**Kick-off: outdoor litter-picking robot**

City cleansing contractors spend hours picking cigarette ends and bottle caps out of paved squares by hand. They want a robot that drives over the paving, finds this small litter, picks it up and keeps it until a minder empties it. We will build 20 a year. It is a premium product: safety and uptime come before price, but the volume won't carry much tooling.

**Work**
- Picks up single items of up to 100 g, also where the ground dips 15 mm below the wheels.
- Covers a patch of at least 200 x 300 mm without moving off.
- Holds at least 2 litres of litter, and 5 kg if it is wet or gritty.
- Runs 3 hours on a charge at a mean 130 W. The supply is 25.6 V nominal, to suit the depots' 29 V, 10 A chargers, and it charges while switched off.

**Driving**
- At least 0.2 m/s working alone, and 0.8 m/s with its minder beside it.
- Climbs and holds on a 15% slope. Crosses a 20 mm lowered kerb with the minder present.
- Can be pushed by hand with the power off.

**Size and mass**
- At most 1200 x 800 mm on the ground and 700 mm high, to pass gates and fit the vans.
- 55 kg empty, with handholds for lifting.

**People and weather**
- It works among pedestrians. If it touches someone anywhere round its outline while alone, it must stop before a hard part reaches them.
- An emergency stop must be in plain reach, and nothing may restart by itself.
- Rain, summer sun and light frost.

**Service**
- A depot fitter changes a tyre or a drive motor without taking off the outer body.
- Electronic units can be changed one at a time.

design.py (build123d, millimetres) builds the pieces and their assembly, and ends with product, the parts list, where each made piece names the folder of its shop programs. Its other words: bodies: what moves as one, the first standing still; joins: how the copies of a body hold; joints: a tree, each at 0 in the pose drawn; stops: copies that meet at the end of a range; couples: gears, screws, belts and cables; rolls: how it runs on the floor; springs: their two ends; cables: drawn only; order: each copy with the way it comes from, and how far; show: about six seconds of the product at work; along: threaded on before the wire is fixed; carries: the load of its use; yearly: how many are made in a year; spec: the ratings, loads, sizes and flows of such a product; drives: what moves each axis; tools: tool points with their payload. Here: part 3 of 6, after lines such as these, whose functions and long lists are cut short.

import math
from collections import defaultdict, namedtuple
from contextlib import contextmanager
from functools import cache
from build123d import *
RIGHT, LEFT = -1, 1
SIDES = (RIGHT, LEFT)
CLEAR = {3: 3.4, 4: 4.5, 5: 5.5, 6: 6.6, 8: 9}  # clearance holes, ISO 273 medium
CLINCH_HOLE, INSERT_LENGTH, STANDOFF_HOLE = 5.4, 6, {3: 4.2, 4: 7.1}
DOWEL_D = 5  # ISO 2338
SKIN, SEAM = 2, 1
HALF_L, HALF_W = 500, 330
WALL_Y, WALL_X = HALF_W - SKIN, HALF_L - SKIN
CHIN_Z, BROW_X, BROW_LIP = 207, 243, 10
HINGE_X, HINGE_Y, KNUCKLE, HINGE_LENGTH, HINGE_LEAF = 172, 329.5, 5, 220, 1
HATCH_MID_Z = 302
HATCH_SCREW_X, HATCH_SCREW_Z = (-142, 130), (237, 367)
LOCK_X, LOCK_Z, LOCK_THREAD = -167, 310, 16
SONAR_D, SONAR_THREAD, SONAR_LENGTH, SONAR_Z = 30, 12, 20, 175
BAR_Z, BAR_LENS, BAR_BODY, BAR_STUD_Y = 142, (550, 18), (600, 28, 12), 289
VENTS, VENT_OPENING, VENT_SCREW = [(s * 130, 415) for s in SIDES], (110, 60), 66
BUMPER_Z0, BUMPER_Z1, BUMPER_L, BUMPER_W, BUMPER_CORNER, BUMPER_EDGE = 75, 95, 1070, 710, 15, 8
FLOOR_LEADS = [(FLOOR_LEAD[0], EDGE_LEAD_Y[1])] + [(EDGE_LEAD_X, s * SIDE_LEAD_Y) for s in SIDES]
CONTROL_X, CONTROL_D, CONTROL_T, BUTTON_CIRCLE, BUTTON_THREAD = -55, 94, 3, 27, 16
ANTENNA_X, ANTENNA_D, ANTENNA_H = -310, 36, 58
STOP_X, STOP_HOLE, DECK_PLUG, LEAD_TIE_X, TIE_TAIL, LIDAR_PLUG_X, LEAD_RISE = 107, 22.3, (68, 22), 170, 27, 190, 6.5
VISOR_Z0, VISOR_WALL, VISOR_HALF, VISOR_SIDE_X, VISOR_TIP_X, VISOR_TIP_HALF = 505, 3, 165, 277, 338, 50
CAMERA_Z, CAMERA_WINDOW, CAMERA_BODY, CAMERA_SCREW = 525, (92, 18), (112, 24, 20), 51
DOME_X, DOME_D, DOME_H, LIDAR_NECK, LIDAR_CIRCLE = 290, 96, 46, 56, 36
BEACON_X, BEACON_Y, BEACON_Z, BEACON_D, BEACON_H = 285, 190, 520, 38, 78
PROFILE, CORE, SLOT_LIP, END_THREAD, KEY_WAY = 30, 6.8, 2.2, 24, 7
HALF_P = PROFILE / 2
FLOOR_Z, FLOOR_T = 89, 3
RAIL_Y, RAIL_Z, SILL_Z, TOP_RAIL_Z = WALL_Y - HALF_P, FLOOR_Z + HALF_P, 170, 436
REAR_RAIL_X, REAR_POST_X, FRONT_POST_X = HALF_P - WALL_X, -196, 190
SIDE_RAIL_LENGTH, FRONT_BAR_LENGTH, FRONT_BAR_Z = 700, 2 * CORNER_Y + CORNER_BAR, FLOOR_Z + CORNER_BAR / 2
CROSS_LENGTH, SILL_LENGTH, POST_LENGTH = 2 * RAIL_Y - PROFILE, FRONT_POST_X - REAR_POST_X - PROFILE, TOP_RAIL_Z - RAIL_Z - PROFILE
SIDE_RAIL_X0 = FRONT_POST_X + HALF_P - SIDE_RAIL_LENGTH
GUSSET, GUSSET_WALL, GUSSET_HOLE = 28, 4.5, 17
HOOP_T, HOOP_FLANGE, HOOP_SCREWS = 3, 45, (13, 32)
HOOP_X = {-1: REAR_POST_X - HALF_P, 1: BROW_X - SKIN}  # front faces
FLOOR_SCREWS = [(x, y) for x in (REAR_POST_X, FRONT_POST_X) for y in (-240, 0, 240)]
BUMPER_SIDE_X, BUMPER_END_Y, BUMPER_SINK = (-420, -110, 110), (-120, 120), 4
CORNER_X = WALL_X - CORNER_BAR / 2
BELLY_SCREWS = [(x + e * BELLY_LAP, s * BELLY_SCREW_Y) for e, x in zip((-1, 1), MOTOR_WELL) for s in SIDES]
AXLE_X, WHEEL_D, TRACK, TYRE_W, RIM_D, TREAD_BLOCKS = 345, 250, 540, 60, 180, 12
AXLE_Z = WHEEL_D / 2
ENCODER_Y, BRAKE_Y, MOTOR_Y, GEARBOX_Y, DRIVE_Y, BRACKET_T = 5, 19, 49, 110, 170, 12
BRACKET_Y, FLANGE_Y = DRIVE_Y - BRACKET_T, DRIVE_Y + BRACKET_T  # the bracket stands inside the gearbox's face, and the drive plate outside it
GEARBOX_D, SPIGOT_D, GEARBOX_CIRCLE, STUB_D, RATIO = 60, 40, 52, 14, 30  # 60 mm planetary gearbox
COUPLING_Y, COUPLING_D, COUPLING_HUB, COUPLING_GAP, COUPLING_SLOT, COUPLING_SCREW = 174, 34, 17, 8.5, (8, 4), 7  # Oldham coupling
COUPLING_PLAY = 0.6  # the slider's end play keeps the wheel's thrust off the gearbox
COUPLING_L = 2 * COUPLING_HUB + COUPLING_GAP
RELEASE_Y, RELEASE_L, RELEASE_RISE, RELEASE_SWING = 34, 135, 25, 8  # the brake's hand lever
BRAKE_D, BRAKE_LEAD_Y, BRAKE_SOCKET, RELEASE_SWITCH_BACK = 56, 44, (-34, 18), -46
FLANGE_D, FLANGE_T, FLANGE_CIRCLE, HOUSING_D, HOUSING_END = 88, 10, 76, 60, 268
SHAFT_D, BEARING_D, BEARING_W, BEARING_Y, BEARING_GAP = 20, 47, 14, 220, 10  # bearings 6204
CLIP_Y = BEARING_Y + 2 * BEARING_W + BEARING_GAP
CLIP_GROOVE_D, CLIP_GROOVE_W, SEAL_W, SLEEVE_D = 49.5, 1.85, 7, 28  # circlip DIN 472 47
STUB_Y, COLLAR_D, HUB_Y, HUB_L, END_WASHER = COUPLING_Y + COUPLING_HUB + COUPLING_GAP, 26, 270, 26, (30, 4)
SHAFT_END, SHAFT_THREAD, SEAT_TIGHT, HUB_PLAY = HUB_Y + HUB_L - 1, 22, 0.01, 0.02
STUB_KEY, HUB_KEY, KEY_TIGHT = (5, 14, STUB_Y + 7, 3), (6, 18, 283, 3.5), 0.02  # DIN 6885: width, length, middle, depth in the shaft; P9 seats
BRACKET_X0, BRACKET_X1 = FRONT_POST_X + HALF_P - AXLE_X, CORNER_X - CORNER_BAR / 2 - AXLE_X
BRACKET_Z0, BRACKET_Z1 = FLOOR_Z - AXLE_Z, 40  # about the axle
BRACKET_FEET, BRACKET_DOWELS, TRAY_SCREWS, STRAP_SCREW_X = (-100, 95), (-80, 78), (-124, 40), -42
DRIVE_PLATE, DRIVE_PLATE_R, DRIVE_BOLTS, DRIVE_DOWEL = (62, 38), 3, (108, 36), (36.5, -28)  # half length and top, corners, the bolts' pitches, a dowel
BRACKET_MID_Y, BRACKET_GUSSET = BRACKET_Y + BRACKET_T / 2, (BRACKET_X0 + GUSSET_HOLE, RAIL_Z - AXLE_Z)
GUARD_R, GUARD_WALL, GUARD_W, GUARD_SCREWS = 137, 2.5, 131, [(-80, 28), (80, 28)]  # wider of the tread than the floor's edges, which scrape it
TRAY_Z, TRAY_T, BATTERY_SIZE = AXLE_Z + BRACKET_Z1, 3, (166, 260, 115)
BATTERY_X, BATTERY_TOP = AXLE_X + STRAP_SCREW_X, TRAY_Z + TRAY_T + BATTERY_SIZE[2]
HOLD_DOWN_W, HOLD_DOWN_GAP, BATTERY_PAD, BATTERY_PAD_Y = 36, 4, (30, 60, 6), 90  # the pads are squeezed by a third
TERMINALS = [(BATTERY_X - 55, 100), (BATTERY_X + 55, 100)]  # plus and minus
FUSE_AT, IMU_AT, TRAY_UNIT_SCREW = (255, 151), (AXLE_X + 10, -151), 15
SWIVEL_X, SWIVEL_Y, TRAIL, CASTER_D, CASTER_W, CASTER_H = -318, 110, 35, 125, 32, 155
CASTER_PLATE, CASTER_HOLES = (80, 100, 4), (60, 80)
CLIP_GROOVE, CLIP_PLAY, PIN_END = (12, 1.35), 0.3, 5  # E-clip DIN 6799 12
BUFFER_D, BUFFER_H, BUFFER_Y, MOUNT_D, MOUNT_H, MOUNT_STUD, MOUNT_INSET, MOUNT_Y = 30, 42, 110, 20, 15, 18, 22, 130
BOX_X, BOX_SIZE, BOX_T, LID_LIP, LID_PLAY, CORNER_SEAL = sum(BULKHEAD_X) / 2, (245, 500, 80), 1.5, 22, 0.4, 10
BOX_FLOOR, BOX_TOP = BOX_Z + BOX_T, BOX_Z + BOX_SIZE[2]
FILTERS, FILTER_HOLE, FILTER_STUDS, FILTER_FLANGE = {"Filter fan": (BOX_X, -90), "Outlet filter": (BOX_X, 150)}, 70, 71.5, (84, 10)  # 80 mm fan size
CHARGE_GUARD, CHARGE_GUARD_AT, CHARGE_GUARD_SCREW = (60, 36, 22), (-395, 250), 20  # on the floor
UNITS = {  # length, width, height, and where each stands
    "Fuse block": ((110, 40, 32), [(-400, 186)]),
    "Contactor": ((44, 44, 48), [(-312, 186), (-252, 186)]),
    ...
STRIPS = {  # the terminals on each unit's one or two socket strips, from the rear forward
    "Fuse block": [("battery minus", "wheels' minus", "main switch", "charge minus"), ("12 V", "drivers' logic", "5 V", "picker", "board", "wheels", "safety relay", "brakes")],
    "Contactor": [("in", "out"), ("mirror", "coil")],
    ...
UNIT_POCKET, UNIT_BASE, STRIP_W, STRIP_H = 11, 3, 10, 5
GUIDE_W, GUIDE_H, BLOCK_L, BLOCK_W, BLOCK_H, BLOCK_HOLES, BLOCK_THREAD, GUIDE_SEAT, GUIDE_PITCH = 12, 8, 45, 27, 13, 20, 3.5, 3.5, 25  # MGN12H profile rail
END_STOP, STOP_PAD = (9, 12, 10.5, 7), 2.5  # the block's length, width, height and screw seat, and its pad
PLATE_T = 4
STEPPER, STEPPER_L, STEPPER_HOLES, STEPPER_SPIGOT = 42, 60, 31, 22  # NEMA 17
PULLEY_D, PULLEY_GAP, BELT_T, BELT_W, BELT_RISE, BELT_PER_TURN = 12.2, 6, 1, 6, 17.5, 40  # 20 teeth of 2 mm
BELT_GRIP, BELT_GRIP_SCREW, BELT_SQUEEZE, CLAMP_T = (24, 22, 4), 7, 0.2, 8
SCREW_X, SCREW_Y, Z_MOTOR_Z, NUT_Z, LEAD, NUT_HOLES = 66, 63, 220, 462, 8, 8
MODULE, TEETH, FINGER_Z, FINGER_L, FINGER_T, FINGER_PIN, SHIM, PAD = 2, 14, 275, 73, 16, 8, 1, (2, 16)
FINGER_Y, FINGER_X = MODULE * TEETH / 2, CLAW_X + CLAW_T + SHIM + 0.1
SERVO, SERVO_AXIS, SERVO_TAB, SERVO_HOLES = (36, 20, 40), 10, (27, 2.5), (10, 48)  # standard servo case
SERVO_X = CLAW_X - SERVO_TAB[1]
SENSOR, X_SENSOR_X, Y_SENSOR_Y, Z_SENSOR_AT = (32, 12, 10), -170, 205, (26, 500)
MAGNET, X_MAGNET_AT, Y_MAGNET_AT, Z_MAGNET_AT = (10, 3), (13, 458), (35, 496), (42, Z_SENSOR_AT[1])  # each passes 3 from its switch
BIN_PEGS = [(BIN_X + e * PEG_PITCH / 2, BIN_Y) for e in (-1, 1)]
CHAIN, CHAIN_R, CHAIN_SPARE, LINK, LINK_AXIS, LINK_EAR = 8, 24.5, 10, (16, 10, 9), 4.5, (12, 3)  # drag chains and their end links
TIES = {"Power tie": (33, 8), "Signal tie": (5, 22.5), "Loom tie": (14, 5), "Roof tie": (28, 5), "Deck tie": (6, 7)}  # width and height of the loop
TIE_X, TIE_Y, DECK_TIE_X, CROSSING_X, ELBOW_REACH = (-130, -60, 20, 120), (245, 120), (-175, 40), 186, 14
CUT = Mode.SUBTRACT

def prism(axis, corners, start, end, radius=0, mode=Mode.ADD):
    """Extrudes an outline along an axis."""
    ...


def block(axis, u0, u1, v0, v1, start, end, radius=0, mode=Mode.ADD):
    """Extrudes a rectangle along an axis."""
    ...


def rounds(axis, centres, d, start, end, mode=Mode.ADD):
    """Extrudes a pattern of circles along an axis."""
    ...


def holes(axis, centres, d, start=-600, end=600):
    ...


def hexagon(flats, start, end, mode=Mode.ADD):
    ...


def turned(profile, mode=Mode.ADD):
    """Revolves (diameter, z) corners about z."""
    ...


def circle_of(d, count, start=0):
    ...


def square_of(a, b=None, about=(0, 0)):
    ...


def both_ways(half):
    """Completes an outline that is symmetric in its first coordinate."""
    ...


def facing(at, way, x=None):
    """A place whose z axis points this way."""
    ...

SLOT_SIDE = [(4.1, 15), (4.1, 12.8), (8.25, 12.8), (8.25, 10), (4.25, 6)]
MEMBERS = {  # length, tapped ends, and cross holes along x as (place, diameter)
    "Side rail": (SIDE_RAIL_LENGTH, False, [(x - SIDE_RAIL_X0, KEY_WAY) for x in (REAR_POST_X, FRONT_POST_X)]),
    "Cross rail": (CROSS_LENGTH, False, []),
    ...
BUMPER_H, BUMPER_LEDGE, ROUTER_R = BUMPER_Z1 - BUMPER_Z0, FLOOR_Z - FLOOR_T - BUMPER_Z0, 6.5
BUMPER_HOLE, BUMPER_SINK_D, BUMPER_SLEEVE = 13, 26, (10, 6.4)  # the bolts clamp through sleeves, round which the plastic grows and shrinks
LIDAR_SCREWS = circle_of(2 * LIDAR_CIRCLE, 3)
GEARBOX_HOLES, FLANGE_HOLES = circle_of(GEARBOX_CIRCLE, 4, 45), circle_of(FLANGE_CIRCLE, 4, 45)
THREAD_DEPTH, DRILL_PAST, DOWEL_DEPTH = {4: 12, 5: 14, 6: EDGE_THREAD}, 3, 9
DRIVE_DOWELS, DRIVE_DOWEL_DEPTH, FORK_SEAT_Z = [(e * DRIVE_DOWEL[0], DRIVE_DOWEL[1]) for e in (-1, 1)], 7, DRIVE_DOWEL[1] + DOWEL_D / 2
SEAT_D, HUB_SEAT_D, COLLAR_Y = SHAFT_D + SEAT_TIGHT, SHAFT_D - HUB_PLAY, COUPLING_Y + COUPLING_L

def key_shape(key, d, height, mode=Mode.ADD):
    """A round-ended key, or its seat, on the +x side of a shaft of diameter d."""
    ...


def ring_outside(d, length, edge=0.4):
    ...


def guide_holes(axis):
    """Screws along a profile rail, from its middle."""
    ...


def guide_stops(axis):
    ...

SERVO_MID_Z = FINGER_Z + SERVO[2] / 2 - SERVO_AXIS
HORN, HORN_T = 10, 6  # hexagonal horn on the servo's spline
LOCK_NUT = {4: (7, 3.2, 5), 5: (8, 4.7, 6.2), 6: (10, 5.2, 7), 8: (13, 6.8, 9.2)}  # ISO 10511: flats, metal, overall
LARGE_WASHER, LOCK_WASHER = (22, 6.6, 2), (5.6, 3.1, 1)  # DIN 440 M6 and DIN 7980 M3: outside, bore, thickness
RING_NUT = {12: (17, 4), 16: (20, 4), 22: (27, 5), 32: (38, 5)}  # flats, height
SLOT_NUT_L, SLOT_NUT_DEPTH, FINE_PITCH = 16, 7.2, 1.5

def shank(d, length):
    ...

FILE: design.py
def make_set_screw(d, length):
    with BuildPart() as p:
        turned([*shank(d, length), (0, 0)])
        hexagon(d / 2, -2, 0, CUT)
    return p.part


def make_shoulder_screw():
    grip = FINGER_T + 0.25
    with BuildPart() as p:
        turned([*shank(6, 11), (FINGER_PIN - 0.02, 0), (FINGER_PIN - 0.02, grip), (13, grip), (13, grip + 5.5), (0, grip + 5.5)])
        hexagon(4, grip + 2, grip + 6, CUT)
    return p.part


def make_lock_nut(d):
    flats, metal, height = LOCK_NUT[d]
    with BuildPart() as p:
        hexagon(flats, 0, metal)
        turned([(0, metal), (0.94 * flats, metal), (0.8 * flats, height), (0, height)])
        holes("z", [(0, 0)], d)
    return p.part


def make_ring_nut(d):
    flats, height = RING_NUT[d]
    with BuildPart() as p:
        hexagon(flats, 0, height)
        holes("z", [(0, 0)], d)
    return p.part


def make_slot_nut(d):
    """For the 8 mm slot; the profile's face is z = 0, and the slot runs along x. Its sprung ball bears on the slot's floor, so it stays where it is pushed."""
    with BuildPart() as p:
        prism("x", both_ways([(3.9, -0.7), (3.9, -SLOT_LIP), (7.5, -SLOT_LIP), (7.5, -4.8), (5.2, -SLOT_NUT_DEPTH)]), 6 - SLOT_NUT_L, 6)
        with Locations((9.5 - SLOT_NUT_L, 0, SLOT_SIDE[-1][1] - HALF_P)):
            Cone(0.8, 2, 2, align=(Align.CENTER, Align.CENTER, Align.MIN))
        holes("z", [(0, 0)], d)
    return p.part


def revolved(*profile):
    with BuildPart() as p:
        turned(profile)
    return p.part


def sleeve(outside, bore, z0, z1):
    return revolved((bore, z0), (outside, z0), (outside, z1), (bore, z1))


def make_large_washer():
    return sleeve(*LARGE_WASHER[:2], 0, LARGE_WASHER[2])


def make_bumper_sleeve():
    return sleeve(*BUMPER_SLEEVE, 0, BUMPER_LEDGE - BUMPER_SINK)


def make_lock_washer():
    return sleeve(*LOCK_WASHER[:2], 0, LOCK_WASHER[2])


def make_tongue_washer():
    return sleeve(12, 4.3, 0, SHIM)


def make_shim_washer():
    return sleeve(12, 6.05, 0, SHIM)


def make_magnet():
    return revolved((0, 0), *ring_outside(*MAGNET, 0.2), (0, MAGNET[1]))


def make_insert(d, length):
    return sleeve(d + 1, d, -length, 0)


def make_clinch_nut():
    return revolved((4, -0.9), (CLINCH_HOLE, -0.9), (CLINCH_HOLE, 0), (7.9, 0), (7.9, 2), (4, 2))


def make_standoff(d, length):
    return sleeve(STANDOFF_HOLE[d], d, 0, length)


def make_stud(d, length):
    return revolved((0, 0), (d, 0), (d, length - 0.12 * d), (0.78 * d, length), (0, length))


def make_dowel():
    return revolved((0, 0), *ring_outside(DOWEL_D, 12, 0.5), (0, 12))


def make_gland(d):
    flats, height, bore = 19, 25, 10
    with BuildPart() as p:
        turned([(0, -8), (d, -8), (d, 0), (0.95 * d, 0), (0.95 * d, 5.5), (1.11 * flats, 5.5), (1.11 * flats, height - 5), (0.8 * flats, height), (0, height)])
        hexagon(flats, 0, 3.5)
        holes("z", [(0, 0)], bore)
    return p.part


def make_cable_tie(name):
    """A tie on its adhesive foot; the cables run along x."""
    width, height = TIES[name]
    foot = min(max(width, 10), 28)
    with BuildPart() as p:
        prism("z", square_of(14, foot), 0, 2, 2)
        block("x", -width / 2 - 1, width / 2 + 1, 2, height + 4, -2, 2, 2)
        block("x", -width / 2, width / 2, 3, height + 3, -2, 2, 1, CUT)
        if name == "Deck tie":
            block("x", -0.6, 0.6, height + 3.5, TIE_TAIL, -2, 2)
    return p.part


def make_deck_plug():
    """An angled M12 bulkhead plug; the lidar's lead leaves it along the deck."""
    with BuildPart() as p:
        turned([(0, -12), (12, -12), (12, 0), (18, 0), (18, 3), (14, 3), (14, 10), (11, 12), (0, 12)])
        rounds("x", [(0, LEAD_RISE)], 9, 0, ELBOW_REACH)
    return p.part


def make_corner_seal():
    """A bead of sealant in a corner of the electronics box, whose outer edge is the z axis."""
    with BuildPart() as p:
        prism("z", [(BOX_T, BOX_T), (CORNER_SEAL, BOX_T), (BOX_T, CORNER_SEAL)], 0, BOX_TOP - BOX_FLOOR)
    return p.part


def make_grommet(d, bore, grip):
    return revolved((bore, -1.5), (d + 4, -1.5), (d + 4, 0), (d, 0), (d, grip), (d + 2, grip), (d - 2, grip + 3), (bore, grip + 3))


SEAM_SEAL_X = (HOOP_X[-1] + 3, HOOP_X[1] - HOOP_FLANGE - 3)


def make_seam_seal():
    """A T section along x: its web fills the seam under the top cover, and its back lies inside both skins, whose inner face is z = 0."""
    half = (SEAM_SEAL_X[1] - SEAM_SEAL_X[0]) / 2
    with BuildPart() as p:
        prism("x", both_ways([(SEAM / 2, SKIN), (SEAM / 2, 0), (6, 0), (6, -1.5)]), -half, half)
    return p.part


def make_chain_end():
    """A drag chain's end link on z = 0; the lead runs along x through its strain relief, and its ear points along y."""
    (length, width, height), (reach, ear_t) = LINK, LINK_EAR
    with BuildPart() as p:
        prism("z", square_of(length, width), 0, height, 1)
        block("z", -6, 6, 0, reach + 5, 0, ear_t, 2)
        holes("x", [(0, LINK_AXIS)], 4.4)
        holes("z", [(0, reach)], CLEAR[4])
    return p.part


def make_gusset():
    """Its corner is the z axis."""
    half = GUSSET / 2
    with BuildPart() as p:
        prism("z", [(0, 0), (GUSSET, 0), (GUSSET, GUSSET_WALL), (GUSSET_WALL, GUSSET), (0, GUSSET)], -half, half)
        block("z", GUSSET_WALL, GUSSET, GUSSET_WALL, GUSSET, 2.5 - half, half - 2.5, mode=CUT)
        holes("x", [(GUSSET_HOLE, 0)], CLEAR[6], 0, GUSSET_WALL)
        holes("y", [(GUSSET_HOLE, 0)], CLEAR[6], 0, GUSSET_WALL)
    return p.part


def make_e_clip():
    with BuildPart() as p:
        turned([(CLIP_GROOVE[0], 0), (23, 0), (23, 1.3), (CLIP_GROOVE[0], 1.3)])
        prism("z", [(0, -5.2), (12, -5.2), (12, 5.2), (0, 5.2)], 0, 1.3, mode=CUT)
    return p.part


# ------------------------------------------------------------------ bought units of the drives and casters
def make_gearbox_housing():
    with BuildPart() as p:
        turned([(10, GEARBOX_Y), (GEARBOX_D, GEARBOX_Y), (GEARBOX_D, DRIVE_Y), (SPIGOT_D - 0.02, DRIVE_Y), (SPIGOT_D - 0.02, DRIVE_Y + 3), (17.06, DRIVE_Y + 3),
                (17.06, DRIVE_Y - 14), (50, DRIVE_Y - 14), (50, GEARBOX_Y + 6), (10, GEARBOX_Y + 6)])
        block("z", -30, 30, -30, 30, GEARBOX_Y, GEARBOX_Y + 6, 8)
        holes("z", [(0, 0)], 10)
        holes("z", GEARBOX_HOLES, 5, DRIVE_Y - 10, DRIVE_Y)
    return p.part


def square_key(middle):
    """The coupling's square-ended key, on the +x side of its shaft."""
    width, length, _, depth = STUB_KEY
    prism("x", square_of(width, length, (0, middle)), STUB_D / 2 - depth, STUB_D / 2 - depth + width)

def make_gearbox_output():
    """The planet carrier with the keyed output shaft."""
    with BuildPart() as p:
        turned([(9, GEARBOX_Y + 6.1), (49, GEARBOX_Y + 6.1), (49, DRIVE_Y - 14.1), (17, DRIVE_Y - 14.1), (17, COUPLING_Y), (STUB_D - 0.02, COUPLING_Y),
                (STUB_D - 0.02, COUPLING_Y + COUPLING_HUB), (0, COUPLING_Y + COUPLING_HUB), (0, GEARBOX_Y + 26), (9, GEARBOX_Y + 26)])
        square_key(COUPLING_Y + COUPLING_HUB - STUB_KEY[1] / 2)
    return p.part


def make_motor_stator():
    with BuildPart() as p:
        block("z", -30, 30, -30, 30, MOTOR_Y, GEARBOX_Y, 8)
        rounds("x", [(0, MOTOR_Y + 14)], 14, -42, -30)
        holes("z", [(0, 0)], 29, MOTOR_Y + 6, GEARBOX_Y - 6)
        holes("z", [(0, 0)], 8.06)
    return p.part


def make_motor_rotor():
    """Its shaft carries the encoder's magnet, the brake's disc and the sun pinion."""
    return revolved((0, ENCODER_Y + 5), (8, ENCODER_Y + 5), (8, MOTOR_Y - 9), (42, MOTOR_Y - 9), (42, MOTOR_Y - 5), (8, MOTOR_Y - 5), (8, MOTOR_Y + 6.1), (28, MOTOR_Y + 6.1),
                    (28, GEARBOX_Y - 6.1), (8, GEARBOX_Y - 6.1), (8, GEARBOX_Y + 25), (0, GEARBOX_Y + 25))


def make_motor_brake():
    with BuildPart() as p:
        turned([(10, BRAKE_Y), (BRAKE_D, BRAKE_Y), (BRAKE_D, MOTOR_Y), (10, MOTOR_Y), (10, MOTOR_Y - 4.8), (44, MOTOR_Y - 4.8), (44, MOTOR_Y - 9.2), (10, MOTOR_Y - 9.2)])
        for start in (-28, 22):
            holes("y", [(0, RELEASE_Y)], 6.06, start, start + 6)
        rounds("x", [(BRAKE_SOCKET[1], BRAKE_LEAD_Y)], 8, BRAKE_SOCKET[0], -18)
    return p.part


def make_release_switch():
    """It sits on the brake, and sees the release's yoke 1 from its nose only while the lever is home; lifted, the yoke is 5 away."""
    with BuildPart() as p:
        block("z", RELEASE_SWITCH_BACK, -24, -8, 8, RELEASE_Y + 6, MOTOR_Y, 1.5)
        rounds("z", [(-33, 0)], 8, RELEASE_Y + 4, RELEASE_Y + 6)
        holes("z", [(0, 0)], BRAKE_D)
    return p.part


def make_brake_release():
    """A yoke on the brake, whose pivot is the z axis; its knob is reached through either hatch, and latches with the brake lifted."""
    with BuildPart() as p:
        rounds("y", [(0, 0)], 70, -3, 3)
        prism("y", [(-34, -2), (-28, 14), (-60, RELEASE_RISE + 4), (5 - RELEASE_L, RELEASE_RISE + 4), (5 - RELEASE_L, RELEASE_RISE - 4), (-62, RELEASE_RISE - 4)], -3, 3)
        holes("y", [(0, 0)], 60)
        block("y", 6, 40, -40, 40, -3, 3, mode=CUT)
        for start in (-33, 22.1):
            rounds("z", [(0, 0)], 6, start, start + 10.9)
        rounds("x", [(0, RELEASE_RISE)], 14, -RELEASE_L, 24 - RELEASE_L)
    return p.part


def make_motor_encoder():
    with BuildPart() as p:
        turned([(0, ENCODER_Y), (42, ENCODER_Y), (46, ENCODER_Y + 2), (46, BRAKE_Y), (12, BRAKE_Y), (12, ENCODER_Y + 4), (0, ENCODER_Y + 4)])
        rounds("x", [(0, ENCODER_Y + 8)], 9, -32, -20)
    return p.part


def keyed_bore(d, key, start, end):
    holes("z", [(0, 0)], d, start, end)
    block("z", 0, d / 2 + key[0] - key[3] + 0.3, -key[0] / 2, key[0] / 2, start, end, mode=CUT)


def make_coupling():
    """One of the two steel hubs; its shaft ends flush with the slotted face."""
    width, depth = COUPLING_SLOT
    with BuildPart() as p:
        turned([(0, 0), *ring_outside(COUPLING_D, COUPLING_HUB), (0, COUPLING_HUB)])
        keyed_bore(STUB_D, STUB_KEY, 0, COUPLING_HUB)
        prism("z", square_of(width, 2 * COUPLING_D), COUPLING_HUB - depth, COUPLING_HUB, mode=CUT)
        holes("y", [(0, COUPLING_SCREW)], 4, 0, COUPLING_D)
    return p.part


def make_coupling_slider():
    """It lies between the shafts' ends; its two pairs of tongues stand square to each other."""
    width, depth, half = COUPLING_SLOT[0] - 0.05, COUPLING_SLOT[1], (COUPLING_GAP - COUPLING_PLAY) / 2
    with BuildPart() as p:
        rounds("z", [(0, 0)], COUPLING_D, -half, half)
        for e in (-1, 1):
            prism("z", square_of(8, width, (e * 12, 0)), -half - depth, 0)
            prism("z", square_of(width, 8, (0, e * 12)), 0, half + depth)
    return p.part


def make_stub_key():
    with BuildPart() as p:
        square_key(STUB_KEY[2])
    return p.part


def make_hub_key():
    with BuildPart() as p:
        key_shape(HUB_KEY, SHAFT_D, HUB_KEY[0])
    return p.part


def make_bearing_inner():
    return sleeve(28.6, SHAFT_D, 0, BEARING_W)


def make_bearing_outer():
    return revolved((29, 0), *ring_outside(BEARING_D, BEARING_W, 0.3), (29, BEARING_W))


def make_circlip():
    with BuildPart() as p:
        turned([(41.5, 0), (CLIP_GROOVE_D, 0), (CLIP_GROOVE_D, 1.75), (41.5, 1.75)])
        block("z", 0, 30, -6, 6, 0, 2, mode=CUT)
    return p.part


def make_lip_seal():
    return revolved((BEARING_D, 0), (BEARING_D, SEAL_W), (SLEEVE_D + 2, SEAL_W), (SLEEVE_D, 3), (SLEEVE_D, 2), (SLEEVE_D + 4, 2), (SLEEVE_D + 5, SEAL_W - 2), (BEARING_D - 4, SEAL_W - 2), (BEARING_D - 4, 0))


def make_wheel_centre():
    y0, y1, web = (TRACK - TYRE_W) / 2 + 2, (TRACK + TYRE_W) / 2 - 2, HUB_Y + 14
    with BuildPart() as p:
        turned([(0, HUB_Y), (42, HUB_Y), (46, web), (RIM_D - 8, web), (RIM_D - 6, y0), (RIM_D, y0), (RIM_D, y1), (RIM_D - 6, y1), (RIM_D - 8, web + 6), (46, web + 6),
                (42, HUB_Y + HUB_L), (0, HUB_Y + HUB_L)])
        holes("z", circle_of(112, 6), 36)
        keyed_bore(SHAFT_D, HUB_KEY, HUB_Y, HUB_Y + HUB_L)
    return p.part


def make_tyre():
    with BuildPart() as p:
        turned([(RIM_D, -TYRE_W / 2), (WHEEL_D, -TYRE_W / 2), (WHEEL_D, TYRE_W / 2), (RIM_D, TYRE_W / 2)])
        fillet(p.edges().filter_by(GeomType.CIRCLE).group_by(SortBy.RADIUS)[-1], 18)
        for s, start in ((-1, 0), (1, 180 / TREAD_BLOCKS)):
            with BuildSketch(Plane.XY.offset(s * 4)):
                with PolarLocations(WHEEL_D / 2, TREAD_BLOCKS, start):
                    Rectangle(30, 20)
            extrude(amount=s * TYRE_W / 2, mode=CUT)
    return p.part


CASTER_DROP = CASTER_H - CASTER_D / 2


def make_caster_plate():
    with BuildPart() as p:
        prism("z", square_of(*CASTER_PLATE[:2]), -CASTER_PLATE[2], 0, 9)
        turned([(0, -CASTER_PLATE[2]), (64, -CASTER_PLATE[2]), (64, -10), (12, -10), (12, -20.2), (24, -20.2), (24, -24), (0, -24)])
        holes("z", square_of(*CASTER_HOLES), CLEAR[8])
    return p.part


def make_caster_fork():
    with BuildPart() as p:
        rounds("z", [(0, 0)], 66, -20.1, -10.1)
        for s in SIDES:
            prism("y", [(-24, -14), (24, -14), (TRAIL + 16, 4 - CASTER_DROP), (TRAIL + 8, -14 - CASTER_DROP), (TRAIL - 12, -12 - CASTER_DROP)], s * 19, s * 22, 5)
        rounds("y", [(TRAIL, -CASTER_DROP)], 12, -25, 25)
        holes("z", [(0, 0)], 12.1, -21, 0)
    return p.part


def make_caster_wheel():
    with BuildPart() as p:
        turned([(12.1, -18.9), (30, -18.9), (34, -8), (90, -8), (94, -CASTER_W / 2), (CASTER_D, -CASTER_W / 2), (CASTER_D, CASTER_W / 2), (94, CASTER_W / 2), (90, 8), (34, 8), (30, 18.9), (12.1, 18.9)])
        fillet(p.edges().filter_by(GeomType.CIRCLE).group_by(SortBy.RADIUS)[-1], 10)
    return p.part


def make_rubber_buffer():
    return revolved((0, -BUFFER_H), (BUFFER_D, -BUFFER_H), (BUFFER_D, 0), (6, 0), (6, -9), (0, -9))


def make_rubber_mount():
    return revolved(*shank(6, MOUNT_STUD), (MOUNT_D, 0), (MOUNT_D, MOUNT_H), (6, MOUNT_H), (6, MOUNT_H - 8), (0, MOUNT_H - 8))


# ------------------------------------------------------------------ bought units of the picker
def make_guide_rail(axis):
    half, first = guide_stops(axis)[1] - END_STOP[0] / 2 - STOP_PAD, guide_holes(axis)[0]
    row = [(x, 0) for k in range(-2, 20) if abs(x := first + k * GUIDE_PITCH) < half - 5]
    with BuildPart() as p:
        prism("x", both_ways([(GUIDE_W / 2, 0), (GUIDE_W / 2, 4.5), (GUIDE_W / 2 - 1, 5.5), (GUIDE_W / 2, 6.5), (GUIDE_W / 2, GUIDE_H)]), -half, half)
        holes("z", row, 3.5)
        holes("z", row, 6, GUIDE_SEAT, GUIDE_H)
    return p.part


def make_carriage():
    inner = GUIDE_W / 2 + 0.03
    with BuildPart() as p:
        prism("x", both_ways([(inner, GUIDE_H + 0.05), (inner, 6.5), (inner - 1, 5.5), (inner, 4.5), (inner, 3), (BLOCK_W / 2, 3), (BLOCK_W / 2, BLOCK_H)]), -BLOCK_L / 2, BLOCK_L / 2)
        holes("z", square_of(BLOCK_HOLES), 3, BLOCK_H - BLOCK_THREAD, BLOCK_H)
    return p.part


def make_end_stop():
    """The pad that the carriage meets; it is bonded to its block, whose screw is the z axis."""
    length, width, height, _ = END_STOP
    with BuildPart() as p:
        block("z", length / 2, length / 2 + STOP_PAD, -width / 2, width / 2, 0, height)
    return p.part


def make_end_stop_block():
    """Its screw clamps metal on metal, so that it stays put in a profile's slot."""
    length, width, height, seat = END_STOP
    with BuildPart() as p:
        prism("z", square_of(length, width), 0, height)
        holes("z", [(0, 0)], CLEAR[3])
        holes("z", [(0, 0)], 6, seat, height)
    return p.part


ROTOR = (22, -32, -10)  # diameter, back and front


def make_stepper(length=STEPPER_L, shaft=5):
    """Its flange is z = 0; the driver and its socket are at the back."""
    h = STEPPER / 2
    with BuildPart() as p:
        prism("z", both_ways([(h - 4, -h), (h, 4 - h), (h, h - 4), (h - 4, h)]), -length, 0)
        rounds("z", [(0, 0)], STEPPER_SPIGOT, 0, 2)
        block("z", -8, 8, h, h + 7, 3 - length, 13 - length)
        holes("z", [(0, 0)], shaft + 0.04, -40, 2)
        holes("z", [(0, 0)], ROTOR[0] + 0.6, ROTOR[1] - 0.05, ROTOR[2] + 0.05)
        holes("z", square_of(STEPPER_HOLES), 3, -6, 0)
    return p.part


def make_stepper_shaft():
    with BuildPart() as p:
        rounds("z", [(0, 0)], 5, -39.9, 24)
        rounds("z", [(0, 0)], *ROTOR)
        block("z", 2, 3, -3, 3, 5, 24, mode=CUT)
    return p.part


LEAD_SCREW_L = NUT_Z - Z_MOTOR_Z + 23


def make_lead_screw():
    d, back, front = ROTOR
    return revolved((0, -39.9), (8, -39.9), (8, back), (d, back), (d, front), (8, front), (8, LEAD_SCREW_L - 1), (6, LEAD_SCREW_L), (0, LEAD_SCREW_L))


def make_lead_nut():
    with BuildPart() as p:
        turned([(8.1, -3.5), (22, -3.5), (22, 0), (10.2, 0), (10.2, 11.5), (8.1, 11.5)])
        holes("z", [(0, s * NUT_HOLES) for s in SIDES], 3)
    return p.part


SET_SCREW_Z = 3.8


def make_pulley():
    middle = BELT_RISE - PULLEY_GAP
    with BuildPart() as p:
        turned([(5.02, 0), (16, 0), (16, middle - 3.7), (PULLEY_D, middle - 3.7), (PULLEY_D, middle + 3.7), (16, middle + 3.7), (16, middle + 4.7), (5.02, middle + 4.7)])
        holes("x", [(0, SET_SCREW_Z)], 3, 0, 9)
    return p.part


def make_idler_stud():
    middle = BELT_RISE - PLATE_T
    return revolved(*shank(5, 12), (10, 0), (10, middle - 4.8), (5, middle - 4.8), (5, middle + 4.8), (8, middle + 4.8), (8, middle + 6.5), (0, middle + 6.5))


def make_idler_wheel():
    return revolved((5.04, -4.7), (16, -4.7), (16, -3.7), (PULLEY_D, -3.7), (PULLEY_D, 3.7), (16, 3.7), (16, 4.7), (5.04, 4.7))


def make_belt(centres):
    with BuildPart() as p:
        with BuildSketch():
            SlotCenterToCenter(centres, PULLEY_D + 2 * BELT_T)
            SlotCenterToCenter(centres, PULLEY_D, mode=CUT)
        extrude(amount=BELT_W / 2, both=True)
    return p.part


def make_belt_grip():
    """Its face is z = 0, and the belt lies along x in its toothed groove; the teeth are left out"""
    with BuildPart() as p:
        prism("z", square_of(*BELT_GRIP[:2]), 0, BELT_GRIP[2], 2)
        prism("z", square_of(BELT_GRIP[0], BELT_W + 0.4), 0, BELT_T - BELT_SQUEEZE, mode=CUT)
        holes("z", [(0, e * BELT_GRIP_SCREW) for e in (-1, 1)], 3)
    return p.part


def make_servo():
    """Its output lies on the x axis, and the underside of its tabs is x = 0."""
    (depth, width, height), (behind, tab_t), middle = SERVO, SERVO_TAB, SERVO_MID_Z - FINGER_Z
    with BuildPart() as p:
        prism("x", square_of(width, height, (0, middle)), -behind, depth - behind, 1)
        prism("x", square_of(width - 2, SERVO_HOLES[1] + 7, (0, middle)), 0, tab_t)
        holes("x", square_of(*SERVO_HOLES, (0, middle)), CLEAR[3])
        holes("x", [(0, 0)], 6.06, 0, depth)
    return p.part


def make_servo_horn():
    x = FINGER_X - SERVO_X
    with BuildPart() as p:
        rounds("x", [(0, 0)], 6, 0.1, x)
        prism("x", circle_of(HORN / math.cos(math.pi / 6), 6), x, x + HORN_T)
        holes("x", [(0, 0)], 3, x - 3, x + HORN_T)
    return p.part


def make_magnetic_switch(length=SENSOR[0], middle=6):
    with BuildPart() as p:
        prism("z", square_of(length, SENSOR[1], (middle, 0)), 0, SENSOR[2], 1.5)
        holes("z", [(0, 0)], CLEAR[4])
    return p.part


# ------------------------------------------------------------------ bought fittings and electrical units
def make_sonar():
    return revolved((0, -SONAR_LENGTH), (SONAR_THREAD, -SONAR_LENGTH), (SONAR_THREAD, 0), (SONAR_D, 0), (SONAR_D, 3), (SONAR_D - 6, 7), (17, 7), (16, 6), (0, 6))


LOCK_GRIP, TONGUE_T, TONGUE_W, TONGUE_SQUARE = SKIN + PROFILE + 0.6, 3, 22, 7  # the tongue passes 0.6 behind the post


def make_lock_barrel():
    return revolved((10.06, 4 - LOCK_GRIP), (LOCK_THREAD, 4 - LOCK_GRIP), (LOCK_THREAD, 0), (30, 0), (30, 3), (24, 6), (14.1, 6), (14.1, 2), (10.06, 2))


def make_lock_plug():
    with BuildPart() as p:
        turned([(0, -LOCK_GRIP), (14, -LOCK_GRIP), (14, 3.9 - LOCK_GRIP), (10, 3.9 - LOCK_GRIP), (10, 2.1), (14, 2.1), (14, 6), (0, 6)])
        prism("z", square_of(TONGUE_SQUARE), 0.2 - LOCK_GRIP - TONGUE_T, -LOCK_GRIP)
        hexagon(5, 1, 6, CUT)
        holes("z", [(0, 0)], 4, -LOCK_GRIP - TONGUE_T, 8 - LOCK_GRIP)
    return p.part


def make_lock_tongue():
    with BuildPart() as p:
        block("z", -28, TONGUE_W / 2, -TONGUE_W / 2, TONGUE_W / 2, 0, TONGUE_T, 6)
        prism("z", square_of(TONGUE_SQUARE + 0.2), 0, TONGUE_T, mode=CUT)
    return p.part


HINGE_SCREW_Z, KNUCKLES = (-80, 0, 80), 5


def knuckles(first):
    step = HINGE_LENGTH / KNUCKLES
    return [(k * step - HINGE_LENGTH / 2 + 0.1 * first, (k + 1) * step - HINGE_LENGTH / 2 - 0.1 * first) for k in range(first, KNUCKLES, 2)]


def make_hinge_post_leaf():
    """Its pin is the z axis, and y points into the robot."""
    x, half = FRONT_POST_X - HALF_P - HINGE_X, HINGE_LENGTH / 2
    with BuildPart() as p:
        block("z", x - HINGE_LEAF, x, 2, 28, -half, half)
        rounds("z", [(0, 0)], 2.5, -half, half)
        for z0, z1 in knuckles(0):
            rounds("z", [(0, 0)], KNUCKLE, z0, z1)
            block("z", 1, x, 0, 2, z0, z1)
        holes("x", [(HINGE_Y - RAIL_Y, z) for z in HINGE_SCREW_Z], CLEAR[4])
    return p.part


def make_hinge_hatch_leaf():
    y, half = HINGE_Y - WALL_Y, HINGE_LENGTH / 2
    with BuildPart() as p:
        block("z", HATCH_SCREW_X[1] - HINGE_X - 9, -2.5, y, y + HINGE_LEAF, -half, half)
        for z0, z1 in knuckles(1):
            rounds("z", [(0, 0)], KNUCKLE, z0, z1)
            block("z", -2.5, 0, y, y + HINGE_LEAF, z0, z1)
        holes("z", [(0, 0)], 2.6)
        holes("y", [(HATCH_SCREW_X[1] - HINGE_X, z - HATCH_MID_Z) for z in HATCH_SCREW_Z], CLEAR[4])
    return p.part


def make_light_bar():
    """The panel's inner face is z = 0; the lens stands through its slot."""
    with BuildPart() as p:
        prism("z", square_of(*BAR_BODY[:2]), -BAR_BODY[2], 0, 3)
        prism("z", square_of(*BAR_LENS), 0, SKIN + 1.5, 3)
        holes("z", [(s * BAR_STUD_Y, 0) for s in SIDES], CLEAR[4])
    return p.part


def make_antenna():
    return revolved((0, -12), (12, -12), (12, 0), (ANTENNA_D, 0), (ANTENNA_D - 1, ANTENNA_H - 2), (ANTENNA_D - 5, ANTENNA_H), (0, ANTENNA_H))


def make_stop_collar():
    return revolved((0, -40), (22, -40), (22, 0), (32, 0), (32, 2), (27, 3), (25, 10), (0, 10))


def make_stop_mushroom():
    return revolved((0, 10), (18, 10), (30, 15), (30, 21), (26, 24), (14, 26), (0, 26))


def make_deck_button():
    return revolved((0, -26), (BUTTON_THREAD, -26), (BUTTON_THREAD, 0), (24, 0), (24, 9), (20, 11), (18, 11), (18, 17), (15, 19), (0, 19))


def make_service_key():
    """A key switch in the buttons' housing; it springs back when it is let go."""
    with BuildPart() as p:
        add(make_deck_button())
        prism("z", square_of(8, 2), 12, 19, mode=CUT)
    return p.part


def make_filter(height):
    """A flange, and a cowl over the filter mat."""
    side, flange_t = FILTER_FLANGE
    with BuildPart() as p:
        prism("z", square_of(side), 0, flange_t, 4)
        turned([(0, flange_t), (FILTER_HOLE, flange_t), (FILTER_HOLE, height - 6), (FILTER_HOLE + 8, height - 6), (FILTER_HOLE + 4, height), (0, height)])
        holes("z", square_of(FILTER_STUDS), CLEAR[4])
    return p.part


def make_vent():
    """A frame on z = 0 with four blades that shed the rain; y is up."""
    (width, height), depth = VENT_OPENING, 10
    with BuildPart() as p:
        prism("z", square_of(2 * VENT_SCREW + 14, height + 16), 0, 3, 4)
        prism("z", square_of(width + 6, height + 6), 3, depth, 3)
        prism("z", square_of(width, height), 0, depth, mode=CUT)
        for k in range(4):
            y = height * (k / 4 - 0.5)
            prism("x", [(y + 2, depth), (y + 4, depth), (y + height / 4 + 2, 0), (y + height / 4, 0)], -width / 2, width / 2)
        holes("z", [(e * VENT_SCREW, 0) for e in (-1, 1)], CLEAR[4])
    return p.part


def make_main_switch():
    with BuildPart() as p:
        turned([(0, -45), (32, -45), (32, 0), (54, 0), (54, 2), (52, 3), (0, 3)])
        prism("z", square_of(10, 44), 3, 13, 3)
    return p.part


def make_charge_socket():
    return revolved((0, -28), (22, -28), (22, 0), (32, 0), (32, 10), (28, 13), (0, 13))


def make_lidar():
    with BuildPart() as p:
        with BuildSketch(Plane.XZ):
            with BuildLine():
                Polyline((0, DOME_H), (0, -26), (LIDAR_NECK / 2, -26), (LIDAR_NECK / 2, 0), (DOME_D / 2, 0), (DOME_D / 2, 4))
                TangentArc((0, DOME_H), (DOME_D / 2, 4), tangent=(1, 0))
            make_face()
        revolve(axis=Axis.Z)
        rounds("x", [(0, LEAD_RISE)], 11, LIDAR_PLUG_X - DOME_X, -DOME_D / 2 + 6)
        holes("z", LIDAR_SCREWS, 4, 0, 8)
    return p.part


def make_stereo_camera():
    """The visor's outer face is z = 0."""
    with BuildPart() as p:
        prism("z", square_of(*CAMERA_BODY[:2]), -VISOR_WALL - CAMERA_BODY[2], -VISOR_WALL, 6)
        with BuildSketch(Plane.XY.offset(-VISOR_WALL)):
            SlotOverall(*CAMERA_WINDOW)
        extrude(amount=VISOR_WALL - 0.5)
        holes("z", [(x, 0) for x in (-34, -12, 10, 34)], 9, -1.5, 0)
        holes("z", [(e * CAMERA_SCREW, 0) for e in (-1, 1)], 3, -VISOR_WALL - 7, 0)
    return p.part


def make_beacon():
    """Its stem stands on the brow, which is z = 0; x is up."""
    reach = BEACON_X - BROW_X
    with BuildPart() as p:
        rounds("x", [(0, reach)], BEACON_D, -10, BEACON_H - 10)
        fillet(p.edges().sort_by(Axis.X)[-1], 5)
        turned([(0, -12), (12, -12), (12, 0), (18, 0), (18, reach), (0, reach)])
    return p.part


def make_battery():
    with BuildPart() as p:
        prism("z", square_of(*BATTERY_SIZE[:2]), 0, BATTERY_SIZE[2])
        fillet(p.edges(), 4)
        rounds("z", [(x - BATTERY_X, y) for x, y in TERMINALS], 16, BATTERY_SIZE[2], BATTERY_SIZE[2] + 8)
    return p.part


def cased(length, width, height, screws):
    """A cased unit on z = 0, with a socket strip on top and two M4 holes underneath."""
    with BuildPart() as p:
        prism("z", square_of(length, width), 0, height - STRIP_H, 3)
        prism("z", square_of(length - 12, STRIP_W, (0, width / 2 - 8)), height - STRIP_H, height)
        holes("z", [(e * screws, 0) for e in (-1, 1)], 4, 0, 9)
    return p.part


def strip(name, row):
    """A unit's socket strip: its length, and how far it lies from the middle. On a narrow unit it lies between the pockets."""
    length, width, _ = UNITS[name][0]
    return (length - 12, (1 - 2 * row) * (width / 2 - 8)) if width > 3 * UNIT_POCKET else (length - 2 * UNIT_POCKET - 2, 0)


def make_unit(name):
    """A unit in the box, with its socket strips on top; it is screwed down from above, through its base in a pocket at each end."""
    length, width, height = UNITS[name][0]
    with BuildPart() as p:
        prism("z", square_of(length, width), 0, height - STRIP_H, 3)
        for row in range(len(STRIPS[name])):
            span, v = strip(name, row)
            prism("z", square_of(span, STRIP_W, (0, v)), height - STRIP_H, height)
        for v in FINS.get(name, ()):
            prism("z", square_of(length - 2 * UNIT_POCKET - 4, 2, (0, v)), height - STRIP_H, height)
        for e in (-1, 1):
            prism("z", square_of(2 * UNIT_POCKET, UNIT_POCKET, (e * length / 2, 0)), UNIT_BASE, height, 2, CUT)
        holes("z", [(e * (length - UNIT_POCKET) / 2, 0) for e in (-1, 1)], CLEAR[4])
    return p.part


FINS = {"Computer": range(-41, 26, 6), "Motor driver": range(-15, 16, 6)}
FUSE_HOLDER, IMU, HUB = (56, 30, 26), (46, 30, 18), (100, 26, 26)


def make_fuse_holder():
    return cased(*FUSE_HOLDER, TRAY_UNIT_SCREW)


def make_charge_guard():
    return cased(*CHARGE_GUARD, CHARGE_GUARD_SCREW)


def make_inertial_unit():
    return cased(*IMU, TRAY_UNIT_SCREW)


def make_sensor_hub():
    return cased(*HUB, 30)


def make_ground_lamp():
    with BuildPart() as p:
        prism("z", square_of(120, 28), 0, 12, 4)
        prism("z", square_of(110, 22), 12, 16, 4)
        holes("z", [(e * 45, 0) for e in (-1, 1)], 4, 0, 9)
    return p.part


def make_ground_camera():
    with BuildPart() as p:
        prism("z", square_of(36, 32), 0, 24, 3)
        turned([(0, 24), (20, 24), (20, 38), (16, 38), (14, 36), (0, 36)])
        holes("z", [(e * 12, 0) for e in (-1, 1)], 4, 0, 9)
    return p.part


# ------------------------------------------------------------------ where each copy goes, in the order of assembly
UP, DOWN, AHEAD, BACK = Vector(0, 0, 1), Vector(0, 0, -1), Vector(1, 0, 0), Vector(-1, 0, 0)
OUT, NAME = {s: Vector(0, s, 0) for s in SIDES}, {RIGHT: "right", LEFT: "left"}
PLACES, BODIES, JOINS, RAILS, LINKS = defaultdict(list), defaultdict(list, chassis=[]), [], {}, {}
ORDER, JOINTS, COUPLES, STOPS, DRIVES = [], [], [], [], []
bench = [(ORDER, "chassis")]  # the steps being written, and the body that their copies belong to


def copy_of(piece, place, body=None):
    PLACES[piece].append(place)
    name = f"{piece}-{len(PLACES[piece])}"
    BODIES[body or bench[-1][1]].append(name)
    return name


def step(names, way=None, travel=0, **more):
    bench[-1][0].append({"put": names, **({"from": list(way), "travel": travel} if way else {}), **more})
    return names


def put(piece, place, way=None, travel=0, body=None, join=None):
    """One copy in a step of its own; join is (the other copy, how)."""
    name, = step([copy_of(piece, place, body)], way, travel)
    if join:
        JOINS.append([name, *join])
    return name


def put_all(piece, points, way, travel, body=None, join=None, x=None, come=None):
    """Copies whose z axes point this way, in one step."""
    names = step([copy_of(piece, facing(p, way, x), body) for p in points], come or way, travel)
    JOINS.extend([name, *join] for name in names if join)
    return names


def put_unit(parts, way=None, travel=0):
    """The parts of one bought unit: (piece, place, body)."""
    return step([copy_of(*part) for part in parts], way, travel)


@contextmanager
def group(name, way=None, travel=0, body=None):
    """What is put inside is built on the bench, and goes in as one."""
    steps = []
    bench[-1][0].append({"group": name, "steps": steps})
    bench.append((steps, body or bench[-1][1]))
    yield
    bench.pop()
    step([f"@{name}"], way, travel)


@contextmanager
def carried_by(body):
    """What is put inside goes straight onto this body."""
    bench.append((bench[-1][0], body))
    yield
    bench.pop()


def screws(kind, d, length, points, way, body=None, path=None):
    """Path is the way out, where a straight one is blocked."""
    piece = f"{kind} screw M{d}x{length}"
    if path:
        return step([copy_of(piece, facing(p, way), body) for p in points], path=[list(move) for move in path])
    return put_all(piece, points, way, length + 1, body)


def rail(key, piece, start, along, x, way=None, travel=0):
    """A frame member; the slot nuts that later screws need slide in from its end first."""
    with group(key, way, travel):
        name = put(piece, facing(start, along, x))
        RAILS[key] = (step([], along, MEMBERS[piece][0] + SLOT_NUT_L), along, bench[-1][1])
    return name


def slot_nuts(key, d, points, way):
    nuts, along, body = RAILS[key]
    nuts += [copy_of(f"Slot nut M{d}", facing(p, way, along), body) for p in points]


def slot_screws(key, kind, d, length, points, way, grip, path=None):
    """Screws into slot nuts; the points lie on the member's face, and the heads bear at the grip above it."""
    slot_nuts(key, d, points, way)
    return screws(kind, d, length, [Vector(p) + way * grip for p in points], way, path=path)


def gusset(corner, one, other, free):
    """Ties two members; each is (its key, the way that its face looks)."""
    put("Gusset", facing(corner, one[1].cross(other[1]), one[1]), free, 40)
    for (key, way), (_, along) in ((one, other), (other, one)):
        slot_screws(key, "Button", 6, 12, [corner + along * GUSSET_HOLE], way, GUSSET_WALL, [way * 30, free * 80])


def panel_mount(piece, points, way, d, length, t=SKIN, x=None):
    """Fittings that go through a panel from outside, each with a ring nut behind."""
    names = put_all(piece, points, way, length + 1, x=x)
    put_all(f"Ring nut M{d}", [Vector(p) - way * t for p in points], -way, length, x=x)
    return names


def joint(name, kind, on_body, at, axis, span=None, **more):
    JOINTS.append({"name": name, "type": kind, "on": on_body, "moves": name, "at": list(at), "axis": list(axis), **({"range": list(span)} if span else {}), **more})


def side(s, points, y=HALF_W):
    return [Vector(x, s * y, z) for x, z in points]


def level(z, points):
    return [Vector(x, y, z) for x, y in points]


def frontal(x, points):
    return [Vector(x, y, z) for y, z in points]


def lower_frame():
    with group("floor"):
        floor = put("Floor", Pos(0, 0, FLOOR_Z))
        put_all("Clinch nut", level(FLOOR_Z, BELLY_SCREWS), UP, 3, join=(floor, "press"))
        put_all("Floor grommet", level(FLOOR_Z - FLOOR_T, FLOOR_LEADS), UP, 10, come=DOWN)
        for k, at in enumerate(level(FLOOR_Z, BIN_PEGS), 1):
            with group(f"bin peg {k}", UP, 5):
                put_all("Insert M4", [at], DOWN, 7, join=(put("Bin peg", Pos(at)), "press"))
        screws("Button", 4, 8, level(FLOOR_Z - FLOOR_T, BIN_PEGS), DOWN)
        put("Charge guard", Pos(*CHARGE_GUARD_AT, FLOOR_Z), UP, 5)
        screws("Button", 4, 10, [(CHARGE_GUARD_AT[0] + e * CHARGE_GUARD_SCREW, CHARGE_GUARD_AT[1], FLOOR_Z - FLOOR_T) for e in (-1, 1)], DOWN)
    for s in SIDES:
        rail(f"{NAME[s]} side rail", "Side rail", (SIDE_RAIL_X0, s * RAIL_Y, RAIL_Z), AHEAD, UP, UP, 40)
    for key, x, inward in (("rear rail", REAR_RAIL_X, AHEAD), ("middle rail", REAR_POST_X, BACK), ("drive rail", FRONT_POST_X, BACK)):
        rail(key, "Cross rail", (x, -CROSS_LENGTH / 2, RAIL_Z), OUT[LEFT], AHEAD, UP, 40)
        for s in SIDES:
            gusset(Vector(x, s * CROSS_LENGTH / 2, RAIL_Z) + inward * HALF_P, (key, inward), (f"{NAME[s]} side rail", -OUT[s]), UP)
        if under := [p for p in FLOOR_SCREWS if p[0] == x]:
            slot_screws(key, "Button", 6, 10, level(FLOOR_Z, under), DOWN, FLOOR_T)


def coupling_hub(place, way, body):
    """A hub goes over its shaft's key, and a set screw with thread locker takes the play out."""
    put("Coupling", place, way, COUPLING_HUB + 1, body)
    seat = Plane(place)
    screws("Set", 4, 6, [seat.from_local_coords((0, STUB_D / 2 - 0.01 + 6, COUPLING_SCREW))], seat.y_dir, body)


def by_axle(s, y, points):
    return [Vector(AXLE_X + u, s * y, AXLE_Z + v) for u, v in points]


def upright(s, y):
    """The place of a bracket or drive plate whose inner face stands so far from the middle."""
    return facing((AXLE_X, s * (y + BRACKET_T / 2) + BRACKET_T / 2, AXLE_Z), OUT[RIGHT], AHEAD)


def drive_bracket(s):
    out, corner = OUT[s], Vector(AXLE_X + BRACKET_X0, s * BRACKET_Y, RAIL_Z)
    put("Gusset", facing(corner, AHEAD.cross(-out), AHEAD), UP, 40)
    slot_screws("drive rail", "Button", 6, 12, [corner - out * GUSSET_HOLE], AHEAD, GUSSET_WALL, [AHEAD * 30, UP * 80])
    with group(f"{NAME[s]} bracket", UP, 200):
        bracket = put("Drive bracket", upright(s, BRACKET_Y))
        put_all("Dowel", by_axle(s, BRACKET_MID_Y, [(x, BRACKET_Z0 + DOWEL_DEPTH) for x in BRACKET_DOWELS]), DOWN, 13, join=(bracket, "press"))
        put("Wheel guard", facing((AXLE_X, s * DRIVE_Y, AXLE_Z), out, AHEAD * -s), out, 10)
        screws("Button", 5, 12, by_axle(s, DRIVE_Y + GUARD_WALL, GUARD_SCREWS), out)
    screws("Button", 6, 16, by_axle(s, BRACKET_MID_Y, [(x, BRACKET_Z0 - FLOOR_T) for x in BRACKET_FEET]), DOWN)
    screws("Button", 6, 12, by_axle(s, BRACKET_Y - GUSSET_WALL, [BRACKET_GUSSET]), -out, path=[-out * 30, UP * 80])

def drive(s):
    """Gear motor, bearings and wheel go in last, as one and from below. For a tyre or a motor the belly plate comes off, four plugs are pulled,
    and four bolts let the drive down, with shell and bumper left whole."""
    out, wheel, motor, release = OUT[s], f"{NAME[s]} wheel", f"{NAME[s]} motor", f"{NAME[s]} brake release"
    axle = facing((AXLE_X, 0, AXLE_Z), out, AHEAD)
    along, around = (lambda y: axle * Pos(0, 0, y)), (lambda y, points: by_axle(s, y, points))
    with group(f"{NAME[s]} drive", DOWN, WHEEL_D - BUMPER_Z0 + 5):
        plate = put("Drive plate", upright(s, DRIVE_Y))
        put_all("Dowel", around(DRIVE_Y + DRIVE_DOWEL_DEPTH, DRIVE_DOWELS), -out, DRIVE_DOWEL_DEPTH + 1, join=(plate, "press"))
        with group(f"{NAME[s]} gear motor", -out, 50):
            _, output, stator, rotor, brake, lever, *_ = put_unit([
                ("Gearbox housing", axle), ("Gearbox output", axle * Rot(0, 0, 90), wheel), ("Motor stator", axle), ("Motor rotor", axle, motor),
                ("Motor brake", axle), ("Brake release", Pos(AXLE_X, s * RELEASE_Y, AXLE_Z), release), ("Release switch", axle), ("Motor encoder", axle)])
            coupling_hub(along(COUPLING_Y) * Rot(0, 0, 90), out, wheel)
        screws("Cap", 5, 20, around(FLANGE_Y, GEARBOX_HOLES), out)
        put("Coupling slider", along(COUPLING_Y + COUPLING_L / 2), out, 10, wheel)
        with group(f"{NAME[s]} bearing housing", out, 45):
            housing = put("Bearing housing", axle)  # the outer rings slide into it, and its circlip keeps them against the shoulder
            with group(f"{NAME[s]} shaft", out, 75):
                shaft = put("Wheel shaft", axle, body=wheel)
                for y in (BEARING_Y, CLIP_Y - BEARING_W):
                    inner, _ = put_unit([("Bearing inner ring", along(y), wheel), ("Bearing outer ring", along(y))], out, SHAFT_END - y + 1)
                    JOINS.append([inner, shaft, "press"])
                    if y == BEARING_Y:
                        put("Inner spacer", along(y + BEARING_W), out, 65, wheel)
                        put("Outer spacer", along(y + BEARING_W), out, 65)
                put("Key 5x5x14", axle, AHEAD, 6, wheel)  # tight across its seat; hub and slider shut it in
                coupling_hub(along(COLLAR_Y) * Rot(180, 0, 0), -out, wheel)
            put("Circlip", along(CLIP_Y), out, 40, join=(housing, "snap"))
            put("Lip seal", along(HOUSING_END - SEAL_W), out, 40, join=(housing, "press"))
            put("Seal sleeve", along(CLIP_Y), out, 40, wheel)
        screws("Cap", 6, 20, around(FLANGE_Y + FLANGE_T, FLANGE_HOLES), out)
        put("Key 6x6x18", axle, AHEAD, 7, wheel, (shaft, "press"))
        _, tyre = put_unit([("Wheel centre", axle, wheel), ("Tyre", along(TRACK / 2), wheel)], out, 65)
        put("End washer", along(HUB_Y + HUB_L), out, 5, wheel)
        screws("Button", 8, 20, around(HUB_Y + HUB_L + END_WASHER[1], [(0, 0)]), out, wheel)  # with thread locker; the key takes the torque
    screws("Cap", 6, 25, around(BRACKET_Y, square_of(*DRIVE_BOLTS)), -out, path=[-out * 35, DOWN * 90])
    joint(wheel, "hinge", "chassis", (AXLE_X, s * (BEARING_Y + BEARING_W), AXLE_Z), OUT[LEFT])
    joint(motor, "hinge", "chassis", (AXLE_X, s * GEARBOX_Y, AXLE_Z), OUT[LEFT])
    joint(release, "hinge", "chassis", (AXLE_X, s * RELEASE_Y, AXLE_Z), UP * s, (0, RELEASE_SWING), holds_by=[brake, lever])
    COUPLES.append({"follows": motor, "drive": wheel, "ratio": RATIO, "between": [rotor, output], "unit": True})
    DRIVES.append({"joint": wheel, "by": [stator, rotor], "rated": 16, "peak": 20, "speed": 600, "brake": True})
    return [wheel, tyre]


def belly():
    under = FLOOR_Z - FLOOR_T - SKIN
    put("Belly plate", Pos(0, 0, under), DOWN, 20)
    screws("Button", 4, 8, level(under, BELLY_SCREWS), DOWN)


def battery():
    put("Front bar", facing((CORNER_X, 0, FRONT_BAR_Z), OUT[LEFT], AHEAD), AHEAD, 40)
    screws("Countersunk", 6, 35, [(WALL_X, s * BRACKET_MID_Y, FRONT_BAR_Z) for s in SIDES], AHEAD)
    top = TRAY_Z + TRAY_T
    with group("tray", UP, 110):
        put("Battery tray", Pos(BATTERY_X, 0, TRAY_Z))
        for piece, (x, y) in (("Fuse holder", FUSE_AT), ("Inertial unit", IMU_AT)):
            put(piece, Pos(x, y, top), UP, 30)
            screws("Button", 4, 10, [(x + e * TRAY_UNIT_SCREW, y, TRAY_Z) for e in (-1, 1)], DOWN)
    screws("Button", 5, 12, [(AXLE_X + x, s * BRACKET_MID_Y, top) for x in TRAY_SCREWS for s in SIDES], UP)
    put("Battery", Pos(BATTERY_X, 0, top), UP, 100)
    with group("strap", UP, 130):
        strap = put("Battery strap", Pos(BATTERY_X, 0, top))
        put_all("Battery pad", [(BATTERY_X, s * BATTERY_PAD_Y, BATTERY_TOP + HOLD_DOWN_GAP) for s in SIDES], DOWN, 130, join=(strap, "glue"), x=AHEAD)
    screws("Button", 5, 16, [(BATTERY_X, s * BRACKET_MID_Y, top + TRAY_T) for s in SIDES], UP)
